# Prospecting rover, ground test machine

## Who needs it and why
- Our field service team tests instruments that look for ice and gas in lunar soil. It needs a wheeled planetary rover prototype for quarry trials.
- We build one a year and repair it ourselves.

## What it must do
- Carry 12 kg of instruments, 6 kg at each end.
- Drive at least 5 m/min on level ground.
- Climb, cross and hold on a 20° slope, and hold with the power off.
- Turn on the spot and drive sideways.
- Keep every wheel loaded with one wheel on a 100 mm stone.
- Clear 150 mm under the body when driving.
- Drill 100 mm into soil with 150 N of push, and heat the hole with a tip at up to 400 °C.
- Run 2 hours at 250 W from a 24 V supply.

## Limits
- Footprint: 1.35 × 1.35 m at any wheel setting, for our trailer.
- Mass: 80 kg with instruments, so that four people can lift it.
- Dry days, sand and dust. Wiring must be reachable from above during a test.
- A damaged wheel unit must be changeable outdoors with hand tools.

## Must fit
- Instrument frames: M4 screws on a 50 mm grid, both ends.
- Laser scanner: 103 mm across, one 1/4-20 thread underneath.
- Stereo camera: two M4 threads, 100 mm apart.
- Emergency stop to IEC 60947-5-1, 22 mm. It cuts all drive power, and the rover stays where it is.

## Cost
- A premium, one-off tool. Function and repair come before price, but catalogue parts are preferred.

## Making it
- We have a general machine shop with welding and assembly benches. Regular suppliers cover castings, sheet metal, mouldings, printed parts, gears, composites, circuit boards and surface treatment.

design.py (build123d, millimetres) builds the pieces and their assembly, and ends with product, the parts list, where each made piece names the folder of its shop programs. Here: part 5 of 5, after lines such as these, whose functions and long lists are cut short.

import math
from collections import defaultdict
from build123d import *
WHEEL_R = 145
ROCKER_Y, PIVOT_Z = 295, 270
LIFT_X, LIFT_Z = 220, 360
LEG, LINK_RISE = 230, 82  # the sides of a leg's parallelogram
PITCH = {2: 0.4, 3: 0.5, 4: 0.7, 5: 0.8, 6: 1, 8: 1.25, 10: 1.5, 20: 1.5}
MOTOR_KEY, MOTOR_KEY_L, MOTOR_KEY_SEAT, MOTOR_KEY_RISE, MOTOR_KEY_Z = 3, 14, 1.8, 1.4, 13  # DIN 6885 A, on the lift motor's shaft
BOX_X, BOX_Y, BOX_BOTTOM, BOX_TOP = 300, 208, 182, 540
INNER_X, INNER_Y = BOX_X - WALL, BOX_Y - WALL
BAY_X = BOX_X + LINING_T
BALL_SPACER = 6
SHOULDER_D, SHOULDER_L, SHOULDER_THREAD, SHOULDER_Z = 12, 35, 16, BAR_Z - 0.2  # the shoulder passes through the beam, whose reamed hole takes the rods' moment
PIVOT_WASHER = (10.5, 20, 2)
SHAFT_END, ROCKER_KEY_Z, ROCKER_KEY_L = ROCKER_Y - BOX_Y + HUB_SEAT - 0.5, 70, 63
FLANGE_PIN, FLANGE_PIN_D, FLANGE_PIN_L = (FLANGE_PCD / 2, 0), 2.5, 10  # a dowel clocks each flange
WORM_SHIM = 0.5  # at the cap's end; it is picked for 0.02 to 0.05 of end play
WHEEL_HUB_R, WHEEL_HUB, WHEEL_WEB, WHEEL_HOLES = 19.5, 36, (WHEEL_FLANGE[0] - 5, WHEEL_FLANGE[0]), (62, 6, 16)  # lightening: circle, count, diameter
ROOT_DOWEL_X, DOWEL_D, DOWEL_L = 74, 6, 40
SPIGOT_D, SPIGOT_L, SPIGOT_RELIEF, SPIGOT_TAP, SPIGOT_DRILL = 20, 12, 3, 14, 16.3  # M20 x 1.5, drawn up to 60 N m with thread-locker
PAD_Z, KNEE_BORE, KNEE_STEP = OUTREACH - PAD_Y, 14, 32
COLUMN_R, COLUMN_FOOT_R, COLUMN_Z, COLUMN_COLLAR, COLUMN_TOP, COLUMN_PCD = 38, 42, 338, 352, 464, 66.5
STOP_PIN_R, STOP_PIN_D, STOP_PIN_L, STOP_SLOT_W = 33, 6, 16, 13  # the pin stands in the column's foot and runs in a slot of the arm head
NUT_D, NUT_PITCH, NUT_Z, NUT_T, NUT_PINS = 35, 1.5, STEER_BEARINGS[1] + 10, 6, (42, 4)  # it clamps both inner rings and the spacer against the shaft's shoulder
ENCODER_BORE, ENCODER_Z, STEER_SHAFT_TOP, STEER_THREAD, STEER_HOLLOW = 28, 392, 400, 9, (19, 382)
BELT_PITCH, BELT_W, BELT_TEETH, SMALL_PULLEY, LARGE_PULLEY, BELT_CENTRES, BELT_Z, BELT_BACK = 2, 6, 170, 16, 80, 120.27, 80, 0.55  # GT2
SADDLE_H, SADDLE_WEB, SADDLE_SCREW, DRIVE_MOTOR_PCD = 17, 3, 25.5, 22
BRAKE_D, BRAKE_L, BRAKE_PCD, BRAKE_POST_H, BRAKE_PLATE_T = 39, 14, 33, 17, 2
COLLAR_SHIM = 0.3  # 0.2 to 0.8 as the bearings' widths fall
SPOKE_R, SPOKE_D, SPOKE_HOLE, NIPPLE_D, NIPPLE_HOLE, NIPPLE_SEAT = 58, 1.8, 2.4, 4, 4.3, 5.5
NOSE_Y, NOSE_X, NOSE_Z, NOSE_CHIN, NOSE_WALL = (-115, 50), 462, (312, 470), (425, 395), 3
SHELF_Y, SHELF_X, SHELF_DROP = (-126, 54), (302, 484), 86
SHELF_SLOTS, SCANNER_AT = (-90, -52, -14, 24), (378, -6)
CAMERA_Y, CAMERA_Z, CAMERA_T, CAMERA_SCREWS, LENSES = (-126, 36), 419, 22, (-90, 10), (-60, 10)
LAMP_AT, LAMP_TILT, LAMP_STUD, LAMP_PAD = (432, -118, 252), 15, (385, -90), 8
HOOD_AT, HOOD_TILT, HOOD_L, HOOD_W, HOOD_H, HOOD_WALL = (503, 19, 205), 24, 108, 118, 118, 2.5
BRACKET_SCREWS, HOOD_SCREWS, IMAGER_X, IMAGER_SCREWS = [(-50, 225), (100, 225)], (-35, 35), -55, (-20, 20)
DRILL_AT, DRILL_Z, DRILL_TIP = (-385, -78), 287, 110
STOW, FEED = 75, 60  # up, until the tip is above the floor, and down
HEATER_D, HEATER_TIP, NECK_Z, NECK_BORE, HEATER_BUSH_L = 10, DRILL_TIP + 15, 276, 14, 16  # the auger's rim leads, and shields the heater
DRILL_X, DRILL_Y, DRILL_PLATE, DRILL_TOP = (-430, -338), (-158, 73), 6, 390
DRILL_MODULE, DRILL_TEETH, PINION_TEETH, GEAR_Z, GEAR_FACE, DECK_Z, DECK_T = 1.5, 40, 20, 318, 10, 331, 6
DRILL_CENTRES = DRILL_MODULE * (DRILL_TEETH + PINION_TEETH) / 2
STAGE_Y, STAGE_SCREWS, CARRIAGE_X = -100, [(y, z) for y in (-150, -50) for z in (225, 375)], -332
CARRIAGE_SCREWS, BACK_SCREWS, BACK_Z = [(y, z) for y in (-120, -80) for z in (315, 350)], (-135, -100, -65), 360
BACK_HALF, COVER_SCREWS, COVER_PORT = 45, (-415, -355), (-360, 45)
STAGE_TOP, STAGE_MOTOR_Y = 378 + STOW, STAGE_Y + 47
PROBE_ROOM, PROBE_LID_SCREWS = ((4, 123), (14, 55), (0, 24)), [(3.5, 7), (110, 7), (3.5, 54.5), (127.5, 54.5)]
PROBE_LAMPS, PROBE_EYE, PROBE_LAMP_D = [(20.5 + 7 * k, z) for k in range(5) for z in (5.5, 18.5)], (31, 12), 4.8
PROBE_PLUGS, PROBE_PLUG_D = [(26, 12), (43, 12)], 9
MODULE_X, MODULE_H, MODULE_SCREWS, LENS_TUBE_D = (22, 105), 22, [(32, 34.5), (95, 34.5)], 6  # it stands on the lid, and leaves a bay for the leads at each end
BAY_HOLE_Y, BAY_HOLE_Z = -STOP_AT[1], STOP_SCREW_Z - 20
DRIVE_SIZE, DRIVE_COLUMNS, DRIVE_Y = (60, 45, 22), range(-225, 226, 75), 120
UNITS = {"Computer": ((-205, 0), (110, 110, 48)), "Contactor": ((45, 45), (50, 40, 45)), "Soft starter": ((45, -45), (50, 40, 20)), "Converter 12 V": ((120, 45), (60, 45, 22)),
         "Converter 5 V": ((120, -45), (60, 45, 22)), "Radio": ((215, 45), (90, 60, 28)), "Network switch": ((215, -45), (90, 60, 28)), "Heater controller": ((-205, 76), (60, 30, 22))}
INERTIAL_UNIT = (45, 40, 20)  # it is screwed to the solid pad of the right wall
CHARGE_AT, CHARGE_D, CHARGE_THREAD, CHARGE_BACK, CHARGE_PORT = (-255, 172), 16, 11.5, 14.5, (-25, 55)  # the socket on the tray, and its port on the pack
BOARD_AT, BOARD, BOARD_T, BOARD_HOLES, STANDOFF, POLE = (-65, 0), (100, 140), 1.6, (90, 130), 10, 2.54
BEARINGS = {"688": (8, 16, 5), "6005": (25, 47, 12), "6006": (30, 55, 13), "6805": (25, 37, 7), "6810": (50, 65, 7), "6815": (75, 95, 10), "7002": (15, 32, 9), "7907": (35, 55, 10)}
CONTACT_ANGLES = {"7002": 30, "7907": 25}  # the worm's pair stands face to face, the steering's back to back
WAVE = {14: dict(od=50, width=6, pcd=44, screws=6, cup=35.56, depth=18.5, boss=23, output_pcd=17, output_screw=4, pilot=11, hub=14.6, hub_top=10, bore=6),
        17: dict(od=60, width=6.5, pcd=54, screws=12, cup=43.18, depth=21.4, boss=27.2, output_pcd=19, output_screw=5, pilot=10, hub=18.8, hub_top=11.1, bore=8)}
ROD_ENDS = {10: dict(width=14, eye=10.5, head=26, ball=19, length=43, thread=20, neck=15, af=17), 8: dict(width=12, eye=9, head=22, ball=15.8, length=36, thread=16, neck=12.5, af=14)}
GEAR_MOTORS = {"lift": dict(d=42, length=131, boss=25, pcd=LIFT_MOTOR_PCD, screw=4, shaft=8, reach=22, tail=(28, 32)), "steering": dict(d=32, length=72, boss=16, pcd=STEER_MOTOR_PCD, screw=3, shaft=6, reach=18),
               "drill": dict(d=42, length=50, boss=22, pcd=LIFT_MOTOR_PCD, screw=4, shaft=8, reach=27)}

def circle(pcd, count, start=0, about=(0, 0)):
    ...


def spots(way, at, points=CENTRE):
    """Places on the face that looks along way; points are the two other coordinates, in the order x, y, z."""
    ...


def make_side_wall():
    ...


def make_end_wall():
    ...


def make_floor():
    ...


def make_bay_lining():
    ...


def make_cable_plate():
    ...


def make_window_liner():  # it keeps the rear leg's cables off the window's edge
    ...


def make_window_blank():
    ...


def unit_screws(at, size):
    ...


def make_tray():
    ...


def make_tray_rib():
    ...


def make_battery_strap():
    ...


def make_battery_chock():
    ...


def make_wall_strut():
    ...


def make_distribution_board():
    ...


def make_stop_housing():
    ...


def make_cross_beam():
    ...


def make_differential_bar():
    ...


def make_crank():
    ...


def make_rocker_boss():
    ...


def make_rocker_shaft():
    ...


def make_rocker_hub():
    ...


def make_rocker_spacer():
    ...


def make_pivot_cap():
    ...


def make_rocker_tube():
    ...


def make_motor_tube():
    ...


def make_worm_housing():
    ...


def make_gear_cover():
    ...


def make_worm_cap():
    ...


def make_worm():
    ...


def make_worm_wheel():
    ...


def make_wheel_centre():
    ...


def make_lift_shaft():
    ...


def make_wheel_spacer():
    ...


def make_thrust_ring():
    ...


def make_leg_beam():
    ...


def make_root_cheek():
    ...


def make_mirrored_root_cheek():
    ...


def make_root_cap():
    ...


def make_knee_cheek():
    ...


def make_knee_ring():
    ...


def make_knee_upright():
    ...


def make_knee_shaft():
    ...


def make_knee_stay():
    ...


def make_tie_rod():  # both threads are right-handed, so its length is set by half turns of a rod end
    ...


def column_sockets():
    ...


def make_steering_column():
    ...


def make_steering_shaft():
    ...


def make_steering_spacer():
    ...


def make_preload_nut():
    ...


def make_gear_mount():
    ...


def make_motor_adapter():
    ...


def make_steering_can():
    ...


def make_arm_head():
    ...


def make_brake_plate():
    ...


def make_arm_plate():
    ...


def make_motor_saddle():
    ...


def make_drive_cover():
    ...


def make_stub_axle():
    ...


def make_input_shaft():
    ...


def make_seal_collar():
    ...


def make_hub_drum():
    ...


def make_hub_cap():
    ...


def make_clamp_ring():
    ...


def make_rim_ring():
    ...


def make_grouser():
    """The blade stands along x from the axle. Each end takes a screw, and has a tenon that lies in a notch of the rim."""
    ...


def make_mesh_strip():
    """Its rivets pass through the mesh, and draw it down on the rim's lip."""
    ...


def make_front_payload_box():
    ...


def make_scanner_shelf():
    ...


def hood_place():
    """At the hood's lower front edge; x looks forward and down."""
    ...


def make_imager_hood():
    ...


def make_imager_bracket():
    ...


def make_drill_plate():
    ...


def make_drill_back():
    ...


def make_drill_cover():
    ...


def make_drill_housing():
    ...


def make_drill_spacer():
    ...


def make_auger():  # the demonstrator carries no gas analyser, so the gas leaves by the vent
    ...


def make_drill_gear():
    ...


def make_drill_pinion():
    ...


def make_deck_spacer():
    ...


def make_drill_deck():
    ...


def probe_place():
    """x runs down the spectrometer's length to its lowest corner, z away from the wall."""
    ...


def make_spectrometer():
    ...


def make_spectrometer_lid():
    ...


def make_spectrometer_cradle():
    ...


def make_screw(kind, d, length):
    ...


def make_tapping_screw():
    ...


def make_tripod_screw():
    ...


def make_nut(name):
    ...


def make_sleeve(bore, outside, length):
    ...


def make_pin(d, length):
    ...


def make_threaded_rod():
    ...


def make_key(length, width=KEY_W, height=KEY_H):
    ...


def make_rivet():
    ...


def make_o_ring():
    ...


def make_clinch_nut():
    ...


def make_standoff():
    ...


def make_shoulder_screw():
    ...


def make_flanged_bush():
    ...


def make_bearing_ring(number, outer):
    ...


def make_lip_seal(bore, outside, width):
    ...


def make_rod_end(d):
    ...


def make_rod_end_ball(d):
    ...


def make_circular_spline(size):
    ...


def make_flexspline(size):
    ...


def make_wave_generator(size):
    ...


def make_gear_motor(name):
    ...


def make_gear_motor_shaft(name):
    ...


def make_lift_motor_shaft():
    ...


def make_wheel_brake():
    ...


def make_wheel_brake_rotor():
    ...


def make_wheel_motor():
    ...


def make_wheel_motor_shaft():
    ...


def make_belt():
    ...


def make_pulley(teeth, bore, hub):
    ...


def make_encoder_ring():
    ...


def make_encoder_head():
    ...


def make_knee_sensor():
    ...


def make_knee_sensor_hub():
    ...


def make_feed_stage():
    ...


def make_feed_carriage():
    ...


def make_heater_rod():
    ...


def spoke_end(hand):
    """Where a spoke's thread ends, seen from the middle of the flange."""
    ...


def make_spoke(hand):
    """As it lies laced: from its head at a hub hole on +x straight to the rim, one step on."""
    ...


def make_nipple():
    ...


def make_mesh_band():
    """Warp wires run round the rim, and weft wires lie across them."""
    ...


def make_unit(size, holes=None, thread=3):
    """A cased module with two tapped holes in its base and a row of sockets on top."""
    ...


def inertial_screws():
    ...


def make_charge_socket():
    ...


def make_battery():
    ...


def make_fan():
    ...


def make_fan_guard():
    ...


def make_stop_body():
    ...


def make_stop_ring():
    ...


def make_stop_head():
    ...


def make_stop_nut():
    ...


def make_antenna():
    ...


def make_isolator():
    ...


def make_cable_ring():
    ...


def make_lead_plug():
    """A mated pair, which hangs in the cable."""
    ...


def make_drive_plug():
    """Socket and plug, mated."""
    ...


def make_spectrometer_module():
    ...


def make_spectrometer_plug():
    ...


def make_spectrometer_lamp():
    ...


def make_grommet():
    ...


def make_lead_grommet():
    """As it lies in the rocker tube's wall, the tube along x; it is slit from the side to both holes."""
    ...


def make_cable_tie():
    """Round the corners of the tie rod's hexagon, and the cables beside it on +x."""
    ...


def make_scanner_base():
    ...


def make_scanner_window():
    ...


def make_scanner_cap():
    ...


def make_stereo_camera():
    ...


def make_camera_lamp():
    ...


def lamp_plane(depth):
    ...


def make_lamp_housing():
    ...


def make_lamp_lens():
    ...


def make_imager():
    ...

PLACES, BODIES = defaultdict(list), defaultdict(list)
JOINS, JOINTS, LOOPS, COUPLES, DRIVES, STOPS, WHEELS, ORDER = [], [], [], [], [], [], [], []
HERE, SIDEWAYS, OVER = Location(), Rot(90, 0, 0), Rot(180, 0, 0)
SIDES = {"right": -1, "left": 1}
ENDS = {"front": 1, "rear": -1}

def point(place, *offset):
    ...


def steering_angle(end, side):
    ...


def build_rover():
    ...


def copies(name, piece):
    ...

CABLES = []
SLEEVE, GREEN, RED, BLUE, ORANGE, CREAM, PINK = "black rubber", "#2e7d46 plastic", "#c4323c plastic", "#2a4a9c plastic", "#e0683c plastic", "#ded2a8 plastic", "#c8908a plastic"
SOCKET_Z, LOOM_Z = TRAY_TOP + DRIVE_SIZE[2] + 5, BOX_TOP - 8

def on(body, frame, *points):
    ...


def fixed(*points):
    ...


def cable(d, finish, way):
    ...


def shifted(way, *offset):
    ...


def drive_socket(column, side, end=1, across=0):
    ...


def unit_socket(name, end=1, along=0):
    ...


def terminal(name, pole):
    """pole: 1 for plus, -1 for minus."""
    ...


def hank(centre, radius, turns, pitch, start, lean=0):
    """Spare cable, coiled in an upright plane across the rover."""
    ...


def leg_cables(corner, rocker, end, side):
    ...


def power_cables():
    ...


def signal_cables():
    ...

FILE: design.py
def bay_cables():
    wall = lambda end, y, dy=0, dz=0: fixed(*[(end * x, y + dy, BAY_HOLE_Z + dz) for x in (INNER_X - 14, BOX_X + 8)])
    camera = (SHELF_X[1] + 12, CAMERA_Y[0] + 18)
    cable(6, SLEEVE, unit_socket("Network switch", 1, 5) + fixed((262, -110, BOX_TOP + 14), (304, -150, BOX_TOP + 16)) + hank((324, -172, 508), 38, 4, 4, 90, -20)
          + fixed((362, -176, 540), (390, -170, 490), (410, -168, 420), (440, -166, 350), (478, -160, 312), (500, -125, 335), (*camera, CAMERA_Z - 59)))
    cable(5, SLEEVE, unit_socket("Converter 12 V", 1, 6) + fixed((215, -20, BOX_TOP + 6), (255, -90, 520)) + wall(1, -BAY_HOLE_Y, -3, 2) + fixed((400, -112, 512), (470, -110, 516), (*camera, 490), (*camera, CAMERA_Z + 61)))
    for d, start, dz in ((6, unit_socket("Network switch", 1, -5), -2), (3, unit_socket("Converter 12 V", 1, -7), 3)):
        cable(d, SLEEVE, start + shifted(fixed((250, 40, LOOM_Z), (258, 92, 510)) + wall(1, BAY_HOLE_Y) + fixed((335, 88, 490), (345, 56, 483), (SCANNER_AT[0] - 26, SCANNER_AT[1] + 44.6, NOSE_Z[1] + 13)), 0, 0, dz))
    for pole, colour in ((1, RED), (-1, SLEEVE)):
        cable(3, colour, terminal("lamp", pole) + fixed((60, -80, BOX_TOP + 8), (230, -96, LOOM_Z)) + wall(1, -BAY_HOLE_Y, 3, -1 + 2 * pole) + shifted(fixed((326, -118, 490), (326, -134, 470), (328, -134, 400), (330, -136, 310)), 3 * pole, 0, 0)
              + on("chassis", Location(lamp_plane(0)), (-20, 2 * pole, -95), (-20, 2 * pole, -70)))
        cable(5, colour, unit_socket("Converter 5 V" if pole > 0 else "Computer", 1, 7) + fixed((180, 90 + 8 * pole, BOX_TOP + 12), (270, 185 + 4 * pole, BOX_TOP + 20), (312, 215, 535)) + hank((326 + 3 * pole, 228, 472), 42 + 3 * pole, 3, 7, 90, 25)
              + fixed((350, 170, 490), (345, 110, 410), (352, 85, 320), (362, 48, 296)) + on("chassis", hood_place(), (-HOOD_L - 22, 8 + 2 * pole, HOOD_H / 2 - 22), (-HOOD_L, 2 * pole, HOOD_H / 2 - 25), (IMAGER_X - 25, 2 * pole, HOOD_H / 2)))
    rear = lambda side, dy, dz: drive_socket(3, side, 1, dy) + fixed((-60, 75 * side, BOX_TOP + 10), (-230, 90 + dy, LOOM_Z + dz)) + wall(-1, BAY_HOLE_Y, dy, dz)
    x, y = DRILL_AT
    cable(4, SLEEVE, rear(-1, -3, 3) + fixed((-320, 70, 494), (-318, -20, 490), (-BAY_X - 16, STAGE_MOTOR_Y, STAGE_TOP + 20), (-BAY_X - 16, STAGE_MOTOR_Y, STAGE_TOP)))
    service_loop = fixed((-335, 108, 504), (-372, 112, 528), (-412, 96, 520), (-416, 70, 478)) + on("drill feed", HERE, (-372, 48, 432), (*COVER_PORT, DRILL_TOP + 12), (*COVER_PORT, DRILL_TOP - 10))
    cable(5, SLEEVE, rear(1, 3, 3) + shifted(service_loop, -2.5, 0, 0) + on("drill feed", HERE, (-360, 22, 366), (x + 30, y + DRILL_CENTRES + 20, 368), (x + 20, y + DRILL_CENTRES + 6, 368)))
    for d, colour, along, hole, loop in ((3, RED, -3, (-3, -3), (2.5, 0, 0)), (2, GREEN, 3, (-0.2, 0), (1.5, 4, 0))):  # heater and thermocouple
        cable(d, colour, unit_socket("Heater controller", 1, along) + fixed((-215, 88 + along, LOOM_Z), (-250, 100 + along, 512)) + wall(-1, BAY_HOLE_Y, *hole) + shifted(service_loop, *loop)
              + shifted(on("drill feed", HERE, (-349, 20, 362), (-347, -40, 368), (-362, y + 4, 376), (x, y, 362), (x, y, DECK_Z + DECK_T + 8)), 0, along / 2, 0))
    down = [fixed((-322, 132 - 6 * k, 470), (-320, 186 - 10 * k, 410)) + on("chassis", probe_place(), (-50, *at), (-32, *at)) for k, at in enumerate(PROBE_PLUGS)]
    cable(4, BLUE, unit_socket("Computer", -1) + fixed((-245, 60, BOX_TOP + 4)) + wall(-1, BAY_HOLE_Y, 3, -3) + down[0])
    cable(2.5, RED, unit_socket("Converter 12 V", 1, -5) + fixed((20, 70, BOX_TOP + 16), (-235, 84, BOX_TOP)) + wall(-1, BAY_HOLE_Y, -0.5, -5.2) + down[1])


def spectrometer_leads():
    (first, last), inside = PROBE_ROOM[0], lambda *points: on("chassis", probe_place(), *points)
    for y, z in PROBE_LAMPS:
        for pole, colour in ((1, RED), (-1, SLEEVE)):
            cable(0.8, colour, inside((last - 0.1, y + pole, z), ((last + MODULE_X[1]) / 2, y + 2 * pole, z), (MODULE_X[1], y + pole, z)))
    for (y, z), colour in zip(PROBE_PLUGS, (BLUE, RED)):
        cable(2, colour, inside((first + 0.1, y, z), ((first + MODULE_X[0]) / 2, y, z + 1.5), (MODULE_X[0], y, z)))


def harness():
    for name, side in SIDES.items():
        for label, end in ENDS.items():
            leg_cables(f"{label} {name}", f"{name} rocker", end, side)
    power_cables()
    signal_cables()
    bay_cables()
    spectrometer_leads()
    return CABLES


ALU, HARD_ALU, SHEET_ALU, STAINLESS = "aluminium 6061-T6", "aluminium 7075-T6", "aluminium 5052-H32", "stainless steel 303"
BLASTED, PLATE, GREY, BLACK, GOLD = "#dddbd2 anodised aluminium", "#c3c8c4 anodised aluminium", "#9a9ea6 plastic", "black plastic", "#b8921c plastic"
SHOW_ROCK = 7


def made(material, finish, *names, **more):
    return {name: {"folder": name.lower().replace(" ", "_"), "material": material, "finish": finish, **more} for name in names}


def bought(what, material, finish, grams, threads=(), **more):
    return {"bought": what, "material": material, "finish": finish, "grams": grams, **({"threads": list(threads)} if threads else {}), **more}


def threads(places, d, depth, pitch=None, male=False):
    return [{"male": male, "d": d, "pitch": pitch or PITCH[d], "from": point(p), "to": point(p, 0, 0, -depth)} for p in places]


def standard_parts():
    """Screws are A4-80, and are set with medium thread-locker unless they have a lock nut."""
    norms = {"Cap screw": "ISO4762", "Button screw": "ISO7380", "Countersunk screw": "ISO10642", "Set screw": "ISO4026", "Lock nut": "ISO10511", "Thin nut": "ISO4035"}
    parts = {name: {"bought": f"{norms[kind]} M{size}", "finish": "stainless steel"} for name in PLACES for kind, _, size in [name.partition(" M")] if kind in norms}
    for number, (bore, outside, width) in BEARINGS.items():
        grams = 0.0042 * (outside**2 - bore**2) * width
        kind = f"angular contact ball bearing {number}, {CONTACT_ANGLES[number]} degrees, greased" if number in CONTACT_ANGLES else f"ball bearing {number}-2RS"
        for ring, share in (("outer", 0.7), ("inner", 0.3)):
            parts[f"Bearing {number} {ring} ring"] = bought(f"{kind}, {bore} x {outside} x {width}", "bearing steel", "ground steel", round(share * grams, 1))
    for d, s in ROD_ENDS.items():
        what = f"female rod end M{d}, right-hand, bore {d}"
        parts[f"Rod end M{d}"] = bought(what, "steel", "zinc steel", 8 * d - 25, threads(spots("-Z", -s["length"]), d, s["thread"]))
        parts[f"Rod end M{d} ball"] = bought(what, "bearing steel", "bright steel", 3 * d - 15)
    for length in (20, WHEEL_HUB, ROCKER_KEY_L):
        parts[f"Key 8x7x{length}"] = bought(f"parallel key DIN 6885 A 8 x 7 x {length}", "steel C45", "steel", round(0.4 * length))
    return parts


def drive_units():
    parts = {}
    for use, size, hub, rated, grams in (("Steering", 14, "Oldham", 7.8, (45, 18, 27)), ("Wheel", 17, "solid", 24, (75, 30, 45))):
        what, s = f"strain wave reducer, cup component set {size} with {hub} hub, 100 to 1, {rated} N m", WAVE[size]
        parts[f"{use} circular spline"] = bought(what, "cast iron", "grey steel", grams[0])
        parts[f"{use} flexspline"] = bought(what, "alloy steel", "bright steel", grams[1])
        parts[f"{use} wave generator"] = bought(what, "bearing steel", "bright steel", grams[2], threads(spots("-Y", -s["hub"] / 2, [(0, s["hub_top"] - 1.9)]), 3, (s["hub"] - s["bore"]) / 2))
    for use, what, grams in (("lift", "planetary gear motor 42 mm, 24 V, 47 rpm, 6 N m at 2.8 A, 9 N m peak, keyed shaft, power-off brake and encoder", 740), ("steering", "brushless planetary gear motor 32 mm, 24 V 30 W, 10 to 1, 500 rpm, 0.4 N m, encoder", 260),
                             ("drill", "flat brushless gear motor 42 mm, 24 V 30 W, 120 rpm, 1.6 N m, encoder", 330)):
        s = GEAR_MOTORS[use]
        parts[f"{use.title()} motor"] = bought(what, "steel", "dark grey paint", grams, threads(spots("+Z", 0, circle(s["pcd"], 4, 45)), s["screw"], 8))
        parts[f"{use.title()} motor shaft"] = bought(what, "steel C45", "steel", round(0.006 * s["shaft"] ** 2 * (s["reach"] + 10)))
    flat, stage = "flat brushless motor 43 mm, 24 V 70 W, 4800 rpm, 0.13 N m, Hall sensors and encoder", "linear actuator stage, lead screw, 135 stroke, 150 N, 24 V 20 W motor with encoder"
    knee, steering = "absolute ring encoder 38 mm, 5 V, 14 bit", "absolute magnetic encoder, ring 41 and M8 reading head, 5 V"
    brake, worm_set = "power-off spring brake 39 mm, 24 V 5 W, 0.32 N m, bore 8 with flat", "worm gear set, centres 75, module 2, 56 to 1"
    pulley_screw = lambda hub, bore: threads(spots("-Y", -hub / 2, [(0, 6.3)]), 3, (hub - bore) / 2)
    return parts | {
        "Wheel motor": bought(flat, "steel", "dark grey paint", 135, threads(spots("+Z", 0, circle(DRIVE_MOTOR_PCD, 3)), 3, 5.5)),
        "Wheel motor shaft": bought(flat, "steel C45", "steel", 5),
        "Wheel brake": bought(brake, "steel", "zinc steel", 70, threads(spots("-Z", 0, circle(BRAKE_PCD, 3, 30)), 3, 7)),
        "Wheel brake rotor": bought(brake, "steel", "steel", 10),
        "Worm": bought(f"worm of a {worm_set}: case-hardened 58 HRC and ground, bored and keyed to order", "case-hardening steel 16MnCr5", "ground steel", 347),
        "Worm wheel": bought(f"throated wheel rim of a {worm_set}: spun CuSn12Ni, bored and drilled to order", "phosphor bronze", "bronze", 381),
        "Small pulley": bought("GT2 motor pulley with one flange, 16 teeth, for a 6 mm belt, bore 5", "aluminium", "aluminium", 4, pulley_screw(13, 5)),
        "Large pulley": bought("timing pulley GT2, 80 teeth, 6 mm belt, bore 8", "aluminium", "aluminium", 42, pulley_screw(20, 8)),
        "Belt": bought("timing belt round-tooth 2 mm, 6 wide, endless, 340 long, 170 teeth", "rubber", "black rubber", 2.5, flexible=True),
        "Steering encoder ring": bought(steering, "steel", "dark grey plastic", 35),
        "Steering encoder head": bought(steering, "brass", "nickel", 8, threads(spots("+Z", COLUMN_R - 0.5), 8, 16, male=True)),
        "Knee sensor": bought(knee, "pa6", BLACK, 10),
        "Knee sensor hub": bought(knee, "aluminium", BLACK, 13),
        "Feed stage": bought(stage, "aluminium", "aluminium", 1020),
        "Feed carriage": bought(stage, "aluminium", "dark grey paint", 220, threads(spots("-X", CARRIAGE_X, CARRIAGE_SCREWS), 4, 9.5)),
        "Heater rod": bought("flanged cartridge heater 10 x 212, 24 V 20 W in its tip, with type K thermocouple and thermal fuse", "stainless steel 304", "stainless steel", 95)}


def electrical_units():
    base_holes = lambda size: threads(spots("-Z", 0, unit_screws((0, 0), size)), 3, 7)
    parts = {name: bought(what, "aluminium", finish, grams, base_holes(UNITS[name][1])) for name, what, finish, grams in (
        ("Computer", "fanless computer 12 V 25 W with CAN, Ethernet and isolated digital inputs", "dark grey paint", 600), ("Contactor", "dc contactor 24 V coil, 50 A, with suppressor and mirror contact", BLACK, 150),
        ("Soft starter", "solid-state dc switch 24 V 60 A with delayed soft start, enable input and status output", "aluminium", 80),
        ("Heater controller", "temperature controller 24 V, type K input with break detection, 2 A output, CAN", GREY, 45),
        ("Converter 12 V", "dc-dc converter 24 V to 12 V, 120 W", "aluminium", 120), ("Converter 5 V", "dc-dc converter 24 V to 5 V, 15 W", "aluminium", 90),
        ("Radio", "radio modem 2.4 GHz, 12 V 4 W", BLACK, 140), ("Network switch", "Ethernet switch, 5 ports, 12 V 3 W", "#24408e paint", 160))}
    stop, scanner = "latching emergency stop switch, one-piece body, 22 mm, red 40 mm cap, 2 NC", "laser scanner, 16 channels, 103 x 72, 12 V 8 W"
    camera, lamp = "stereo camera with ten LEDs, 12 V 4 W", "LED work lamp 150 x 92, 24 V 18 W"
    return parts | {
        "Servo drive": bought("servo drive 24 V, 5 A continuous, 15 A peak, CAN, with encoder inputs and a switched 1 A output", "aluminium", "#1d5a3a paint", 70, base_holes(DRIVE_SIZE)),
        "Inertial unit": bought("inertial measurement unit 5 V 0.5 W", "aluminium", "#c8641e paint", 45, threads(spots("-Z", 0, inertial_screws()), 5, 11)),
        "Battery": bought("lithium battery pack 24 V 25 Ah, 50 A peak, with protection board, thermistor, 50 A fuse and a charge port with its own 7.5 A fuse", "abs", "#24408e plastic", 4170),
        "Charge socket": bought("keyed panel socket GX16, 2 female contacts, 7 A", "zinc", "nickel", 12, threads(spots("+Z", CHARGE_THREAD), CHARGE_D, CHARGE_THREAD, 1, True)),
        "Charge socket nut": bought("panel nut M16 x 1", "brass", "nickel", 3, threads(spots("+Z", 3), CHARGE_D, 3, 1)),
        "Isolator": bought("battery isolator loop plug 50 A with its socket", "pc", "white plastic", 30),
        "Fan": bought("axial fan 60 x 60 x 25, 24 V 2 W", "pbt", BLACK, 60),
        "Fan guard": bought("fan guard 60", "abs", BLACK, 8),
        "Stop button": bought(stop, "pa6", BLACK, 42, threads(spots("+Z", 0), 22, 14, 1.5, True)),
        "Stop button ring": bought(stop, "pa6", "yellow plastic", 2),
        "Stop button head": bought(stop, "pa6", "red plastic", 14),
        "Stop button nut": bought("panel nut M22 x 1.5", "pa6", GREY, 4, threads(spots("+Z", 6), 22, 6, 1.5)),
        "Antenna": bought("rod antenna 2.4 GHz, M4 stud", "abs", BLACK, 25, threads(spots("+Z", 0), 4, 8, male=True)),
        "Scanner base": bought(scanner, "aluminium", "aluminium", 300, threads(spots("-Z", 0), 6.35, 8, 1.27)),
        "Scanner window": bought(scanner, "pc", "#0c3028 plastic", 380),
        "Scanner cap": bought(scanner, "aluminium", "aluminium", 150),
        "Stereo camera": bought(camera, "aluminium", "#2c2c30 paint", 320, threads(spots("-X", SHELF_X[1], [(y, CAMERA_Z) for y in CAMERA_SCREWS]), 4, 8)),
        "Camera lamp": bought(camera, "pc", "#ffb040 plastic", 0.1),
        "Lamp housing": bought(lamp, "pa6", BLACK, 480, threads(spots("+Z", NOSE_Z[0], [LAMP_STUD]), 6, 12)),
        "Lamp lens": bought(lamp, "glass", "#e4e0d2 plastic", 90),
        "Lead plug": bought("keyed in-line plug and socket 10 mm, 6 poles, 5 A", "pa6", BLACK, 6),
        "Drive plug": bought("keyed push-pull plug and panel socket 13 mm, 14 poles, 5 A", "brass", "black paint", 22),
        "Spectrometer module": bought("near-infrared spectrometer module with lamp driver, 12 V 5 W, Ethernet", "aluminium", "black paint", 110, threads(spots("-Z", 0, MODULE_SCREWS), 3, 6)),
        "Spectrometer lamp": bought("miniature halogen lamp T1-1/2 with lens and leads, 5 V 0.3 W", "glass", "clear", 0.4),
        "Spectrometer plug": bought("keyed push-pull plug and panel socket 9 mm, 4 poles", "brass", "nickel", 10),
        "Imager": bought("machine vision camera with lens, 5 V 3 W", "aluminium", "black paint", 140)}


def all_pieces():
    return {
        **made(ALU, PLATE, "Side wall", "End wall"),
        **made(SHEET_ALU, PLATE, "Floor", "Tray", "Tray rib", "Battery strap", "Battery chock", "Scanner shelf", "Drill cover", "Brake plate"),
        **made("PET", GOLD, "Bay lining"),
        **made("PA12", GREY, "Cable plate", "Window blank", "Window liner", "Steering can", "Drive cover", "Imager bracket"),
        **made("PA12", BLACK, "Stop housing", "Imager hood"),
        **made("PA12", GOLD, "Front payload box"),
        **made("PA12", "white plastic", "Spectrometer cradle"),
        **made("FR4", "green", "Distribution board"),
        **made(ALU, BLASTED, "Cross beam", "Rocker boss", "Rocker hub", "Rocker tube", "Motor tube", "Worm housing", "Gear cover", "Worm cap", "Knee ring", "Tie rod", "Gear mount",
               "Motor adapter", "Arm head", "Motor saddle", "Stub axle", "Seal collar", "Hub drum", "Hub cap", "Rim ring", "Drill plate", "Drill back", "Drill housing", "Drill deck", "Spectrometer", "Wheel spacer", "Thrust ring",
               "Steering spacer", "Drill spacer", "Deck spacer", "Rocker spacer"),
        **made(HARD_ALU, "black anodised aluminium", "Arm plate"),
        **made(HARD_ALU, BLASTED, "Differential bar", "Crank", "Leg beam", "Root cheek", "Mirrored root cheek", "Knee cheek", "Knee upright", "Rocker shaft", "Lift shaft", "Drill gear", "Wall strut", "Grouser", "Pivot cap", "Root cap", "Wheel centre"),
        **made(HARD_ALU, BLASTED, "Steering shaft", threads=threads(spots("+Z", ENCODER_Z), NUT_D, STEER_THREAD, NUT_PITCH, True)),
        **made(ALU, BLASTED, "Preload nut", threads=threads(spots("+Z", NUT_Z + NUT_T), NUT_D, NUT_T, NUT_PITCH)),
        **made(HARD_ALU, BLASTED, "Knee shaft", "Knee stay", threads=threads(spots("+Z", PAD_Z + SPIGOT_L), SPIGOT_D, SPIGOT_L - SPIGOT_RELIEF, male=True)),
        **made(ALU, BLASTED, "Steering column", threads=threads(column_sockets(), SPIGOT_D, SPIGOT_TAP)),
        **made(SHEET_ALU, BLASTED, "Spectrometer lid"),
        **made(SHEET_ALU, BLASTED, "Mesh strip", flexible=True),
        **made(STAINLESS, "stainless steel", "Input shaft", "Clamp ring", "Auger", "Drill pinion"),
        **standard_parts(), **drive_units(), **electrical_units(),
        "Leg dowel": {"bought": "ISO2338 6x40"}, "Flange dowel": {"bought": "ISO2338 2.5x10"}, "Stop pin": {"bought": "ISO2338 6x16"},
        "Motor key": bought("parallel key DIN 6885 A 3 x 3 x 14", "steel C45", "steel", 1),
        "Threaded rod": {"bought": "ROD M8x105"}, "Rivet": {"bought": "RIVET 2x3.4", "material": "aluminium", "finish": "aluminium"}, "Clinch nut": {"bought": "CLINCH M4"},
        "Tapping screw": {"bought": "TAPPING 2.9x9.5"},
        "End washer": bought("large washer DIN 9021 M3, 3.2 x 9 x 0.8", "stainless steel 304", "stainless steel", 0.4),
        "Scanner screw": bought("socket cap screw 1/4-20 UNC x 5/16", "stainless steel 304", "stainless steel", 5, threads(spots("+Z", 0), 6.35, 8, 1.27, True)),
        "Shoulder screw": bought("shoulder screw 12 x 35, M10, 12.9", "alloy steel", "blackened steel", 56, threads(spots("+Z", -SHOULDER_L), 10, SHOULDER_THREAD, male=True)),
        "Pivot washer": {"bought": "ISO7089 M10", "finish": "stainless steel"},
        "Bar bush": bought("flanged sintered bronze bush 12 x 16 x 16", "sintered bronze", "bronze", 12),
        "Standoff": bought("hexagon standoff M3 x 10", "brass", "nickel", 1.5, threads(spots("+Z", STANDOFF), 3, STANDOFF)),
        "Brake spacer": bought("aluminium spacer 3.2 x 5.5 x 17", "aluminium", "aluminium", 0.7),
        "Heater bush": bought("dry-running graphite bronze bush 10.1 x 14 x 16", "sintered bronze", "bronze", 8),
        "Collar O-ring": bought("O-ring 47 x 1.5, nbr", "rubber NBR", "black rubber", 0.3),
        "Ball spacer": bought("spacer sleeve 8.1 x 12 x 6", "steel", "steel", 3),
        "Worm shim": bought("shim ring DIN 988 15 x 21 x 0.5", "steel", "steel", 0.7),
        "Collar shim": bought("laminated shim ring 50 x 62, peeled in steps of 0.025 from 1 to fit", "stainless steel 304", "stainless steel", 2.5),
        "Input spacer": bought("spacer sleeve 8.1 x 10.4 x 4.5", "steel", "steel", 1),
        "Steering seal": bought("rotary shaft seal 40 x 55 x 7, type A, nbr", "rubber NBR", "black rubber", 12),
        "Wheel seal": bought("rotary shaft seal 55 x 68 x 8, type A, nbr", "rubber NBR", "black rubber", 15),
        "Grommet": bought("cable grommet for an 18 hole in 1.5 sheet, bore 14", "rubber EPDM", "black rubber", 1.2),
        "Lead grommet": bought("slit cable grommet for a 16 hole in a 2.5 wall, for two 3 mm leads", "rubber EPDM", "black rubber", 1.6),
        "Cable tie": bought("cable tie 3.6 x 200", "pa6", BLACK, 0.8, flexible=True),
        "Cable ring": bought("cable guide ring 27 on a self-adhesive base", "pa6", BLACK, 2),
        **{name: bought("wire spoke 1.8 x 74, J-bend", "stainless steel 304", "black paint", 1.6, threads([spoke_end(hand)], SPOKE_D, 10, 0.45, True)) for name, hand in (("Outer spoke", 1), ("Inner spoke", -1))},
        "Nipple": bought("spoke nipple 1.8 x 12", "brass", "nickel", 1, threads(spots("+Z", 1.4), SPOKE_D, 12.4, 0.45)),
        "Mesh band": bought("woven stainless wire mesh, strip 94 x 830, spot-welded to a hoop", "stainless steel 304", "stainless steel", 75, flexible=True)}


def levelling_lift(end, rock):
    """The lift angle that keeps a wheel on flat ground while its rocker stands at that angle."""
    tilt = math.radians(end * rock)
    rise = (WHEEL_R - PIVOT_Z) * (1 - math.cos(tilt)) + LIFT_X * math.sin(tilt)
    return round(math.degrees(tilt + math.asin(rise / LEG)), 2)


def show():
    every = lambda part, value: {f"{label} {name} {part}": value(end, side) for label, end in ENDS.items() for name, side in SIDES.items()}
    return [{"move": every("steering", lambda end, side: -steering_angle(end, side)) | {"drill feed": -STOW}, "seconds": 0.6},
            {"move": {"roll": 400}, "seconds": 1.3, "steady": True},
            {"move": every("lift", lambda end, side: levelling_lift(end, -side * SHOW_ROCK)) | {"right rocker": SHOW_ROCK}, "seconds": 0.8},
            {"move": every("lift", lambda end, side: 0) | {"right rocker": 0}, "seconds": 0.5},
            {"move": every("steering", lambda end, side: -45 * end * side - steering_angle(end, side)), "seconds": 0.6},
            {"move": every("lift", lambda end, side: 35) | {"drill": 720, "drill feed": FEED}, "seconds": 1.6},
            {"move": every("lift", lambda end, side: 0) | every("steering", lambda end, side: 0) | {"drill": 0, "drill feed": 0}, "seconds": 1}]


if __name__ == "__main__":
    build_rover()
    assembly = Compound(children=[
        *copies("Floor", make_floor()),  # Floor
        *copies("End wall", make_end_wall()),  # End wall
        *copies("Bay lining", make_bay_lining()),  # Bay lining
        *copies("Side wall", make_side_wall()),  # Side wall
        *copies("Rocker boss", make_rocker_boss()),  # Rocker boss
        *copies("Rocker spacer", make_rocker_spacer()),  # Rocker spacer
        *copies("Rocker shaft", make_rocker_shaft()),  # Rocker shaft
        *copies("Crank", make_crank()),  # Crank
        *copies("Cable plate", make_cable_plate()),  # Cable plate
        *copies("Window blank", make_window_blank()),  # Window blank
        *copies("Window liner", make_window_liner()),  # Window liner
        *copies("Cross beam", make_cross_beam()),  # Cross beam
        *copies("Differential bar", make_differential_bar()),  # Differential bar
        *copies("Battery strap", make_battery_strap()),  # Battery strap
        *copies("Battery chock", make_battery_chock()),  # Battery chock
        *copies("Wall strut", make_wall_strut()),  # Wall strut
        *copies("Tray", make_tray()),  # Tray
        *copies("Tray rib", make_tray_rib()),  # Tray rib
        *copies("Distribution board", make_distribution_board()),  # Distribution board
        *copies("Stop housing", make_stop_housing()),  # Stop housing
        *copies("Rocker tube", make_rocker_tube()),  # Rocker tube
        *copies("Rocker hub", make_rocker_hub()),  # Rocker hub
        *copies("Pivot cap", make_pivot_cap()),  # Pivot cap
        *copies("Worm housing", make_worm_housing()),  # Worm housing
        *copies("Lift shaft", make_lift_shaft()),  # Lift shaft
        *copies("Wheel centre", make_wheel_centre()),  # Wheel centre
        *copies("Worm wheel", make_worm_wheel()),  # Worm wheel
        *copies("Wheel spacer", make_wheel_spacer()),  # Wheel spacer
        *copies("Worm", make_worm()),  # Worm
        *copies("Worm cap", make_worm_cap()),  # Worm cap
        *copies("Gear cover", make_gear_cover()),  # Gear cover
        *copies("Motor tube", make_motor_tube()),  # Motor tube
        *copies("Thrust ring", make_thrust_ring()),  # Thrust ring
        *copies("Root cheek", make_root_cheek()),  # Root cheek
        *copies("Mirrored root cheek", make_mirrored_root_cheek()),  # Mirrored root cheek
        *copies("Leg beam", make_leg_beam()),  # Leg beam
        *copies("Root cap", make_root_cap()),  # Root cap
        *copies("Knee cheek", make_knee_cheek()),  # Knee cheek
        *copies("Knee ring", make_knee_ring()),  # Knee ring
        *copies("Knee upright", make_knee_upright()),  # Knee upright
        *copies("Tie rod", make_tie_rod()),  # Tie rod
        *copies("Steering column", make_steering_column()),  # Steering column
        *copies("Knee shaft", make_knee_shaft()),  # Knee shaft
        *copies("Knee stay", make_knee_stay()),  # Knee stay
        *copies("Steering shaft", make_steering_shaft()),  # Steering shaft
        *copies("Steering spacer", make_steering_spacer()),  # Steering spacer
        *copies("Preload nut", make_preload_nut()),  # Preload nut
        *copies("Gear mount", make_gear_mount()),  # Gear mount
        *copies("Motor adapter", make_motor_adapter()),  # Motor adapter
        *copies("Steering can", make_steering_can()),  # Steering can
        *copies("Arm head", make_arm_head()),  # Arm head
        *copies("Stub axle", make_stub_axle()),  # Stub axle
        *copies("Input shaft", make_input_shaft()),  # Input shaft
        *copies("Rim ring", make_rim_ring()),  # Rim ring
        *copies("Mesh strip", make_mesh_strip()),  # Mesh strip
        *copies("Grouser", make_grouser()),  # Grouser
        *copies("Hub drum", make_hub_drum()),  # Hub drum
        *copies("Hub cap", make_hub_cap()),  # Hub cap
        *copies("Clamp ring", make_clamp_ring()),  # Clamp ring
        *copies("Seal collar", make_seal_collar()),  # Seal collar
        *copies("Arm plate", make_arm_plate()),  # Arm plate
        *copies("Motor saddle", make_motor_saddle()),  # Motor saddle
        *copies("Brake plate", make_brake_plate()),  # Brake plate
        *copies("Drive cover", make_drive_cover()),  # Drive cover
        *copies("Front payload box", make_front_payload_box()),  # Front payload box
        *copies("Imager bracket", make_imager_bracket()),  # Imager bracket
        *copies("Imager hood", make_imager_hood()),  # Imager hood
        *copies("Scanner shelf", make_scanner_shelf()),  # Scanner shelf
        *copies("Spectrometer cradle", make_spectrometer_cradle()),  # Spectrometer cradle
        *copies("Spectrometer", make_spectrometer()),  # Spectrometer
        *copies("Spectrometer lid", make_spectrometer_lid()),  # Spectrometer lid
        *copies("Drill back", make_drill_back()),  # Drill back
        *copies("Drill plate", make_drill_plate()),  # Drill plate
        *copies("Drill housing", make_drill_housing()),  # Drill housing
        *copies("Drill spacer", make_drill_spacer()),  # Drill spacer
        *copies("Auger", make_auger()),  # Auger
        *copies("Drill gear", make_drill_gear()),  # Drill gear
        *copies("Deck spacer", make_deck_spacer()),  # Deck spacer
        *copies("Drill deck", make_drill_deck()),  # Drill deck
        *copies("Drill pinion", make_drill_pinion()),  # Drill pinion
        *copies("Drill cover", make_drill_cover()),  # Drill cover
        *copies("Grommet", make_grommet()),  # Grommet
        *copies("Bearing 6006 outer ring", make_bearing_ring("6006", True)),  # Bearing 6006 outer ring
        *copies("Bearing 6006 inner ring", make_bearing_ring("6006", False)),  # Bearing 6006 inner ring
        *copies("Key 8x7x63", make_key(63)),  # Key 8x7x63
        *copies("Bar bush", make_flanged_bush()),  # Bar bush
        *copies("Shoulder screw", make_shoulder_screw()),  # Shoulder screw
        *copies("Pivot washer", make_sleeve(*PIVOT_WASHER)),  # Pivot washer
        *copies("Lock nut M10", make_nut("Lock nut M10")),  # Lock nut M10
        *copies("Threaded rod", make_threaded_rod()),  # Threaded rod
        *copies("Thin nut M8", make_nut("Thin nut M8")),  # Thin nut M8
        *copies("Rod end M8", make_rod_end(8)),  # Rod end M8
        *copies("Rod end M8 ball", make_rod_end_ball(8)),  # Rod end M8 ball
        *copies("Ball spacer", make_sleeve(8.1, 12, BALL_SPACER)),  # Ball spacer
        *copies("Fan", make_fan()),  # Fan
        *copies("Fan guard", make_fan_guard()),  # Fan guard
        *copies("Lock nut M4", make_nut("Lock nut M4")),  # Lock nut M4
        *copies("Battery", make_battery()),  # Battery
        *copies("Clinch nut", make_clinch_nut()),  # Clinch nut
        *copies("Servo drive", make_unit(DRIVE_SIZE)),  # Servo drive
        *copies("Computer", make_unit(UNITS["Computer"][1])),  # Computer
        *copies("Contactor", make_unit(UNITS["Contactor"][1])),  # Contactor
        *copies("Soft starter", make_unit(UNITS["Soft starter"][1])),  # Soft starter
        *copies("Heater controller", make_unit(UNITS["Heater controller"][1])),  # Heater controller
        *copies("Inertial unit", make_unit(INERTIAL_UNIT, inertial_screws(), 5)),  # Inertial unit
        *copies("Charge socket", make_charge_socket()),  # Charge socket
        *copies("Charge socket nut", make_nut("Charge socket nut")),  # Charge socket nut
        *copies("Converter 12 V", make_unit(UNITS["Converter 12 V"][1])),  # Converter 12 V
        *copies("Converter 5 V", make_unit(UNITS["Converter 5 V"][1])),  # Converter 5 V
        *copies("Radio", make_unit(UNITS["Radio"][1])),  # Radio
        *copies("Network switch", make_unit(UNITS["Network switch"][1])),  # Network switch
        *copies("Standoff", make_standoff()),  # Standoff
        *copies("Isolator", make_isolator()),  # Isolator
        *copies("Antenna", make_antenna()),  # Antenna
        *copies("Stop button", make_stop_body()),  # Stop button
        *copies("Stop button ring", make_stop_ring()),  # Stop button ring
        *copies("Stop button head", make_stop_head()),  # Stop button head
        *copies("Stop button nut", make_stop_nut()),  # Stop button nut
        *copies("Bearing 6005 outer ring", make_bearing_ring("6005", True)),  # Bearing 6005 outer ring
        *copies("Bearing 6005 inner ring", make_bearing_ring("6005", False)),  # Bearing 6005 inner ring
        *copies("Bearing 7002 outer ring", make_bearing_ring("7002", True)),  # Bearing 7002 outer ring
        *copies("Bearing 7002 inner ring", make_bearing_ring("7002", False)),  # Bearing 7002 inner ring
        *copies("Worm shim", make_sleeve(15.1, 21, WORM_SHIM)),  # Worm shim
        *copies("Key 8x7x36", make_key(WHEEL_HUB)),  # Key 8x7x36
        *copies("Lift motor", make_gear_motor("lift")),  # Lift motor
        *copies("Lift motor shaft", make_lift_motor_shaft()),  # Lift motor shaft
        *copies("Motor key", make_key(MOTOR_KEY_L, MOTOR_KEY, MOTOR_KEY)),  # Motor key
        *copies("Flange dowel", make_pin(FLANGE_PIN_D, FLANGE_PIN_L)),  # Flange dowel
        *copies("Lead plug", make_lead_plug()),  # Lead plug
        *copies("Lead grommet", make_lead_grommet()),  # Lead grommet
        *copies("Key 8x7x20", make_key(20)),  # Key 8x7x20
        *copies("Leg dowel", make_pin(DOWEL_D, DOWEL_L)),  # Leg dowel
        *copies("Bearing 6805 outer ring", make_bearing_ring("6805", True)),  # Bearing 6805 outer ring
        *copies("Bearing 6805 inner ring", make_bearing_ring("6805", False)),  # Bearing 6805 inner ring
        *copies("Lock nut M6", make_nut("Lock nut M6")),  # Lock nut M6
        *copies("Thin nut M10", make_nut("Thin nut M10")),  # Thin nut M10
        *copies("Rod end M10", make_rod_end(10)),  # Rod end M10
        *copies("Rod end M10 ball", make_rod_end_ball(10)),  # Rod end M10 ball

        *copies("Cable tie", make_cable_tie()),  # Cable tie
        *copies("Stop pin", make_pin(STOP_PIN_D, STOP_PIN_L)),  # Stop pin
        *copies("Bearing 7907 outer ring", make_bearing_ring("7907", True)),  # Bearing 7907 outer ring
        *copies("Bearing 7907 inner ring", make_bearing_ring("7907", False)),  # Bearing 7907 inner ring
        *copies("Steering seal", make_lip_seal(40, 55, 7)),  # Steering seal
        *copies("Steering encoder ring", make_encoder_ring()),  # Steering encoder ring
        *copies("Steering encoder head", make_encoder_head()),  # Steering encoder head
        *copies("Steering flexspline", make_flexspline(14)),  # Steering flexspline
        *copies("Steering circular spline", make_circular_spline(14)),  # Steering circular spline
        *copies("Steering motor", make_gear_motor("steering")),  # Steering motor
        *copies("Steering motor shaft", make_gear_motor_shaft("steering")),  # Steering motor shaft
        *copies("Steering wave generator", make_wave_generator(14)),  # Steering wave generator
        *copies("Cable ring", make_cable_ring()),  # Cable ring
        *copies("Knee sensor", make_knee_sensor()),  # Knee sensor
        *copies("Knee sensor hub", make_knee_sensor_hub()),  # Knee sensor hub
        *copies("Bearing 688 outer ring", make_bearing_ring("688", True)),  # Bearing 688 outer ring
        *copies("Bearing 688 inner ring", make_bearing_ring("688", False)),  # Bearing 688 inner ring
        *copies("Input spacer", make_sleeve(8.1, 10.4, 4.5)),  # Input spacer
        *copies("Wheel wave generator", make_wave_generator(17)),  # Wheel wave generator
        *copies("End washer", make_sleeve(3.2, 9, 0.8)),  # End washer
        *copies("Wheel circular spline", make_circular_spline(17)),  # Wheel circular spline
        *copies("Mesh band", make_mesh_band()),  # Mesh band
        *copies("Rivet", make_rivet()),  # Rivet
        *copies("Inner spoke", make_spoke(-1)),  # Inner spoke
        *copies("Outer spoke", make_spoke(1)),  # Outer spoke
        *copies("Nipple", make_nipple()),  # Nipple
        *copies("Bearing 6810 outer ring", make_bearing_ring("6810", True)),  # Bearing 6810 outer ring
        *copies("Bearing 6810 inner ring", make_bearing_ring("6810", False)),  # Bearing 6810 inner ring
        *copies("Bearing 6815 outer ring", make_bearing_ring("6815", True)),  # Bearing 6815 outer ring
        *copies("Bearing 6815 inner ring", make_bearing_ring("6815", False)),  # Bearing 6815 inner ring
        *copies("Wheel seal", make_lip_seal(55, 68, 8)),  # Wheel seal
        *copies("Collar O-ring", make_o_ring()),  # Collar O-ring
        *copies("Collar shim", make_sleeve(50.1, 62, COLLAR_SHIM)),  # Collar shim
        *copies("Wheel flexspline", make_flexspline(17)),  # Wheel flexspline
        *copies("Large pulley", make_pulley(LARGE_PULLEY, 8, 20)),  # Large pulley
        *copies("Wheel motor", make_wheel_motor()),  # Wheel motor
        *copies("Wheel motor shaft", make_wheel_motor_shaft()),  # Wheel motor shaft
        *copies("Small pulley", make_pulley(SMALL_PULLEY, 5, 13)),  # Small pulley
        *copies("Belt", make_belt()),  # Belt
        *copies("Brake spacer", make_sleeve(3.2, 5.5, BRAKE_POST_H)),  # Brake spacer
        *copies("Wheel brake", make_wheel_brake()),  # Wheel brake
        *copies("Wheel brake rotor", make_wheel_brake_rotor()),  # Wheel brake rotor
        *copies("Drive plug", make_drive_plug()),  # Drive plug
        *copies("Lamp housing", make_lamp_housing()),  # Lamp housing
        *copies("Lamp lens", make_lamp_lens()),  # Lamp lens
        *copies("Imager", make_imager()),  # Imager
        *copies("Tapping screw", make_tapping_screw()),  # Tapping screw
        *copies("Scanner base", make_scanner_base()),  # Scanner base
        *copies("Scanner window", make_scanner_window()),  # Scanner window
        *copies("Scanner cap", make_scanner_cap()),  # Scanner cap
        *copies("Scanner screw", make_tripod_screw()),  # Scanner screw
        *copies("Camera lamp", make_camera_lamp()),  # Camera lamp
        *copies("Stereo camera", make_stereo_camera()),  # Stereo camera
        *copies("Feed stage", make_feed_stage()),  # Feed stage
        *copies("Feed carriage", make_feed_carriage()),  # Feed carriage
        *copies("Drill motor", make_gear_motor("drill")),  # Drill motor
        *copies("Drill motor shaft", make_gear_motor_shaft("drill")),  # Drill motor shaft
        *copies("Heater rod", make_heater_rod()),  # Heater rod
        *copies("Heater bush", make_sleeve(HEATER_D + 0.1, NECK_BORE, HEATER_BUSH_L)),  # Heater bush
        *copies("Spectrometer module", make_spectrometer_module()),  # Spectrometer module
        *copies("Spectrometer lamp", make_spectrometer_lamp()),  # Spectrometer lamp
        *copies("Spectrometer plug", make_spectrometer_plug()),  # Spectrometer plug
        *copies("Button screw M10x40", make_screw("Button screw", 10, 40)),  # Button screw M10x40
        *copies("Button screw M3x10", make_screw("Button screw", 3, 10)),  # Button screw M3x10
        *copies("Button screw M3x6", make_screw("Button screw", 3, 6)),  # Button screw M3x6
        *copies("Button screw M3x8", make_screw("Button screw", 3, 8)),  # Button screw M3x8
        *copies("Button screw M4x10", make_screw("Button screw", 4, 10)),  # Button screw M4x10
        *copies("Button screw M4x12", make_screw("Button screw", 4, 12)),  # Button screw M4x12
        *copies("Button screw M4x16", make_screw("Button screw", 4, 16)),  # Button screw M4x16
        *copies("Button screw M4x40", make_screw("Button screw", 4, 40)),  # Button screw M4x40
        *copies("Button screw M4x6", make_screw("Button screw", 4, 6)),  # Button screw M4x6
        *copies("Button screw M4x8", make_screw("Button screw", 4, 8)),  # Button screw M4x8
        *copies("Button screw M6x20", make_screw("Button screw", 6, 20)),  # Button screw M6x20
        *copies("Cap screw M10x55", make_screw("Cap screw", 10, 55)),  # Cap screw M10x55
        *copies("Cap screw M3x10", make_screw("Cap screw", 3, 10)),  # Cap screw M3x10
        *copies("Cap screw M3x12", make_screw("Cap screw", 3, 12)),  # Cap screw M3x12
        *copies("Cap screw M3x16", make_screw("Cap screw", 3, 16)),  # Cap screw M3x16
        *copies("Cap screw M3x20", make_screw("Cap screw", 3, 20)),  # Cap screw M3x20
        *copies("Cap screw M3x25", make_screw("Cap screw", 3, 25)),  # Cap screw M3x25
        *copies("Cap screw M3x8", make_screw("Cap screw", 3, 8)),  # Cap screw M3x8
        *copies("Cap screw M4x12", make_screw("Cap screw", 4, 12)),  # Cap screw M4x12
        *copies("Cap screw M4x16", make_screw("Cap screw", 4, 16)),  # Cap screw M4x16
        *copies("Cap screw M4x20", make_screw("Cap screw", 4, 20)),  # Cap screw M4x20
        *copies("Cap screw M5x12", make_screw("Cap screw", 5, 12)),  # Cap screw M5x12
        *copies("Cap screw M5x16", make_screw("Cap screw", 5, 16)),  # Cap screw M5x16
        *copies("Cap screw M6x100", make_screw("Cap screw", 6, 100)),  # Cap screw M6x100
        *copies("Cap screw M6x16", make_screw("Cap screw", 6, 16)),  # Cap screw M6x16
        *copies("Cap screw M6x20", make_screw("Cap screw", 6, 20)),  # Cap screw M6x20
        *copies("Cap screw M6x90", make_screw("Cap screw", 6, 90)),  # Cap screw M6x90
        *copies("Cap screw M8x25", make_screw("Cap screw", 8, 25)),  # Cap screw M8x25
        *copies("Cap screw M8x30", make_screw("Cap screw", 8, 30)),  # Cap screw M8x30
        *copies("Countersunk screw M3x8", make_screw("Countersunk screw", 3, 8)),  # Countersunk screw M3x8
        *copies("Countersunk screw M4x12", make_screw("Countersunk screw", 4, 12)),  # Countersunk screw M4x12
        *copies("Countersunk screw M4x16", make_screw("Countersunk screw", 4, 16)),  # Countersunk screw M4x16
        *copies("Countersunk screw M4x20", make_screw("Countersunk screw", 4, 20)),  # Countersunk screw M4x20
        *copies("Countersunk screw M5x16", make_screw("Countersunk screw", 5, 16)),  # Countersunk screw M5x16
        *copies("Countersunk screw M5x20", make_screw("Countersunk screw", 5, 20)),  # Countersunk screw M5x20
        *copies("Countersunk screw M6x20", make_screw("Countersunk screw", 6, 20)),  # Countersunk screw M6x20
        *copies("Countersunk screw M8x20", make_screw("Countersunk screw", 8, 20)),  # Countersunk screw M8x20
        *copies("Set screw M3x4", make_screw("Set screw", 3, 4)),  # Set screw M3x4
        *copies("Set screw M3x5", make_screw("Set screw", 3, 5)),  # Set screw M3x5
        *copies("Set screw M4x6", make_screw("Set screw", 4, 6)),  # Set screw M4x6
    ])
    product = {
        "name": "LUVMI-X lunar rover, ground demonstrator",
        "yearly": 1,
        "pieces": all_pieces(),
        "bodies": dict(BODIES),
        "joins": JOINS,
        "joints": JOINTS,
        "stops": STOPS,
        "loops": LOOPS,
        "couples": COUPLES,
        "drives": DRIVES,
        "tools": [{"on": "Auger-1", "at": [*DRILL_AT, DRILL_TIP], "payload_kg": 0.5}],
        "rolls": {"along": [1, 0, 0], "wheels": WHEELS},
        "digs": ["Auger-1", "Heater rod-1"],
        "carries": [{"on": ["End wall-1"], "newtons": 60}, {"on": ["End wall-2"], "newtons": 60}],  # 12 kg of instruments in two bays
        # Supply: the pack gives 24 V, 43 A with every drive at its peak, through its own 50 A fuse, the isolator and the distribution board.
        # Charging: the socket on the tray leads straight to the pack's fused charge port, so with the isolator out a 5 A charger fills the pack in 5 h, and nothing else is live.
        # Motor rail: 24 V through the contactor and then the soft starter, which waits 0.1 s and raises the rail in 0.2 s, so 3 mF draw 0.4 A and the contactor closes on no current.
        # Stop: one contact of the button cuts the contactor's coil, the other the starter's enable. The computer reads the mirror contact and the starter's status, and enables no drive unless both had opened.
        # After a stop the drives wake disabled, until the operator enables them.
        # Each corner has a 15 A branch: at their peaks its wheel takes 4.4 A, its lift 2.3 A, its steering 1.4 A and both brakes 0.5 A, 8.6 A in all; the rear ones also carry drill and heater (2.9 A) or feed (1.7 A).
        # The board's plugs are keyed by family, so none on the motor rail or in the stop circuit fits a socket that is always live.
        # Right row, from the rear: wheel, steering, lift, drill feed, lift, steering, wheel; the left row has the drill in the middle.
        # The switched output of each lift and wheel drive releases its brake, which holds when the rail is off (32 N m at a wheel; 20 degrees of slope ask 10).
        # The heater controller, on the rear left branch and the CAN bus, reads the thermocouple and holds the tip at its set point, 400 C at most; it cuts the heater if the thermocouple breaks.
        # A motor's cable carries its encoder's cores; the steering and knee encoders go to the steering and lift drives.
        # 12 V, 10 A: computer, radio, network switch, scanner, stereo camera, spectrometer. 5 V, 3 A: inertial unit, imager. 24 V, 1.2 A: lamp and fans.
        "cables": harness(),
        "order": ORDER,
        "show": show(),
        "spec": {"grams": 60000,
                 "volts": 24, "watts": 250, "run_hours": 2,
                 "hot": {"Heater rod-1": 400},  # only its tip is so hot, and its shank passes 1 W to the deck
                 "loads": [{"joint": "right rocker", "newton_metres": 165},  # on its stop, with one wheel in the air
                           {"joint": "front right lift", "newton_metres": 90}, {"on": "Auger-1", "newtons": 150, "way": [0, 0, 1], "at": [*DRILL_AT, DRILL_TIP]}]},
    }
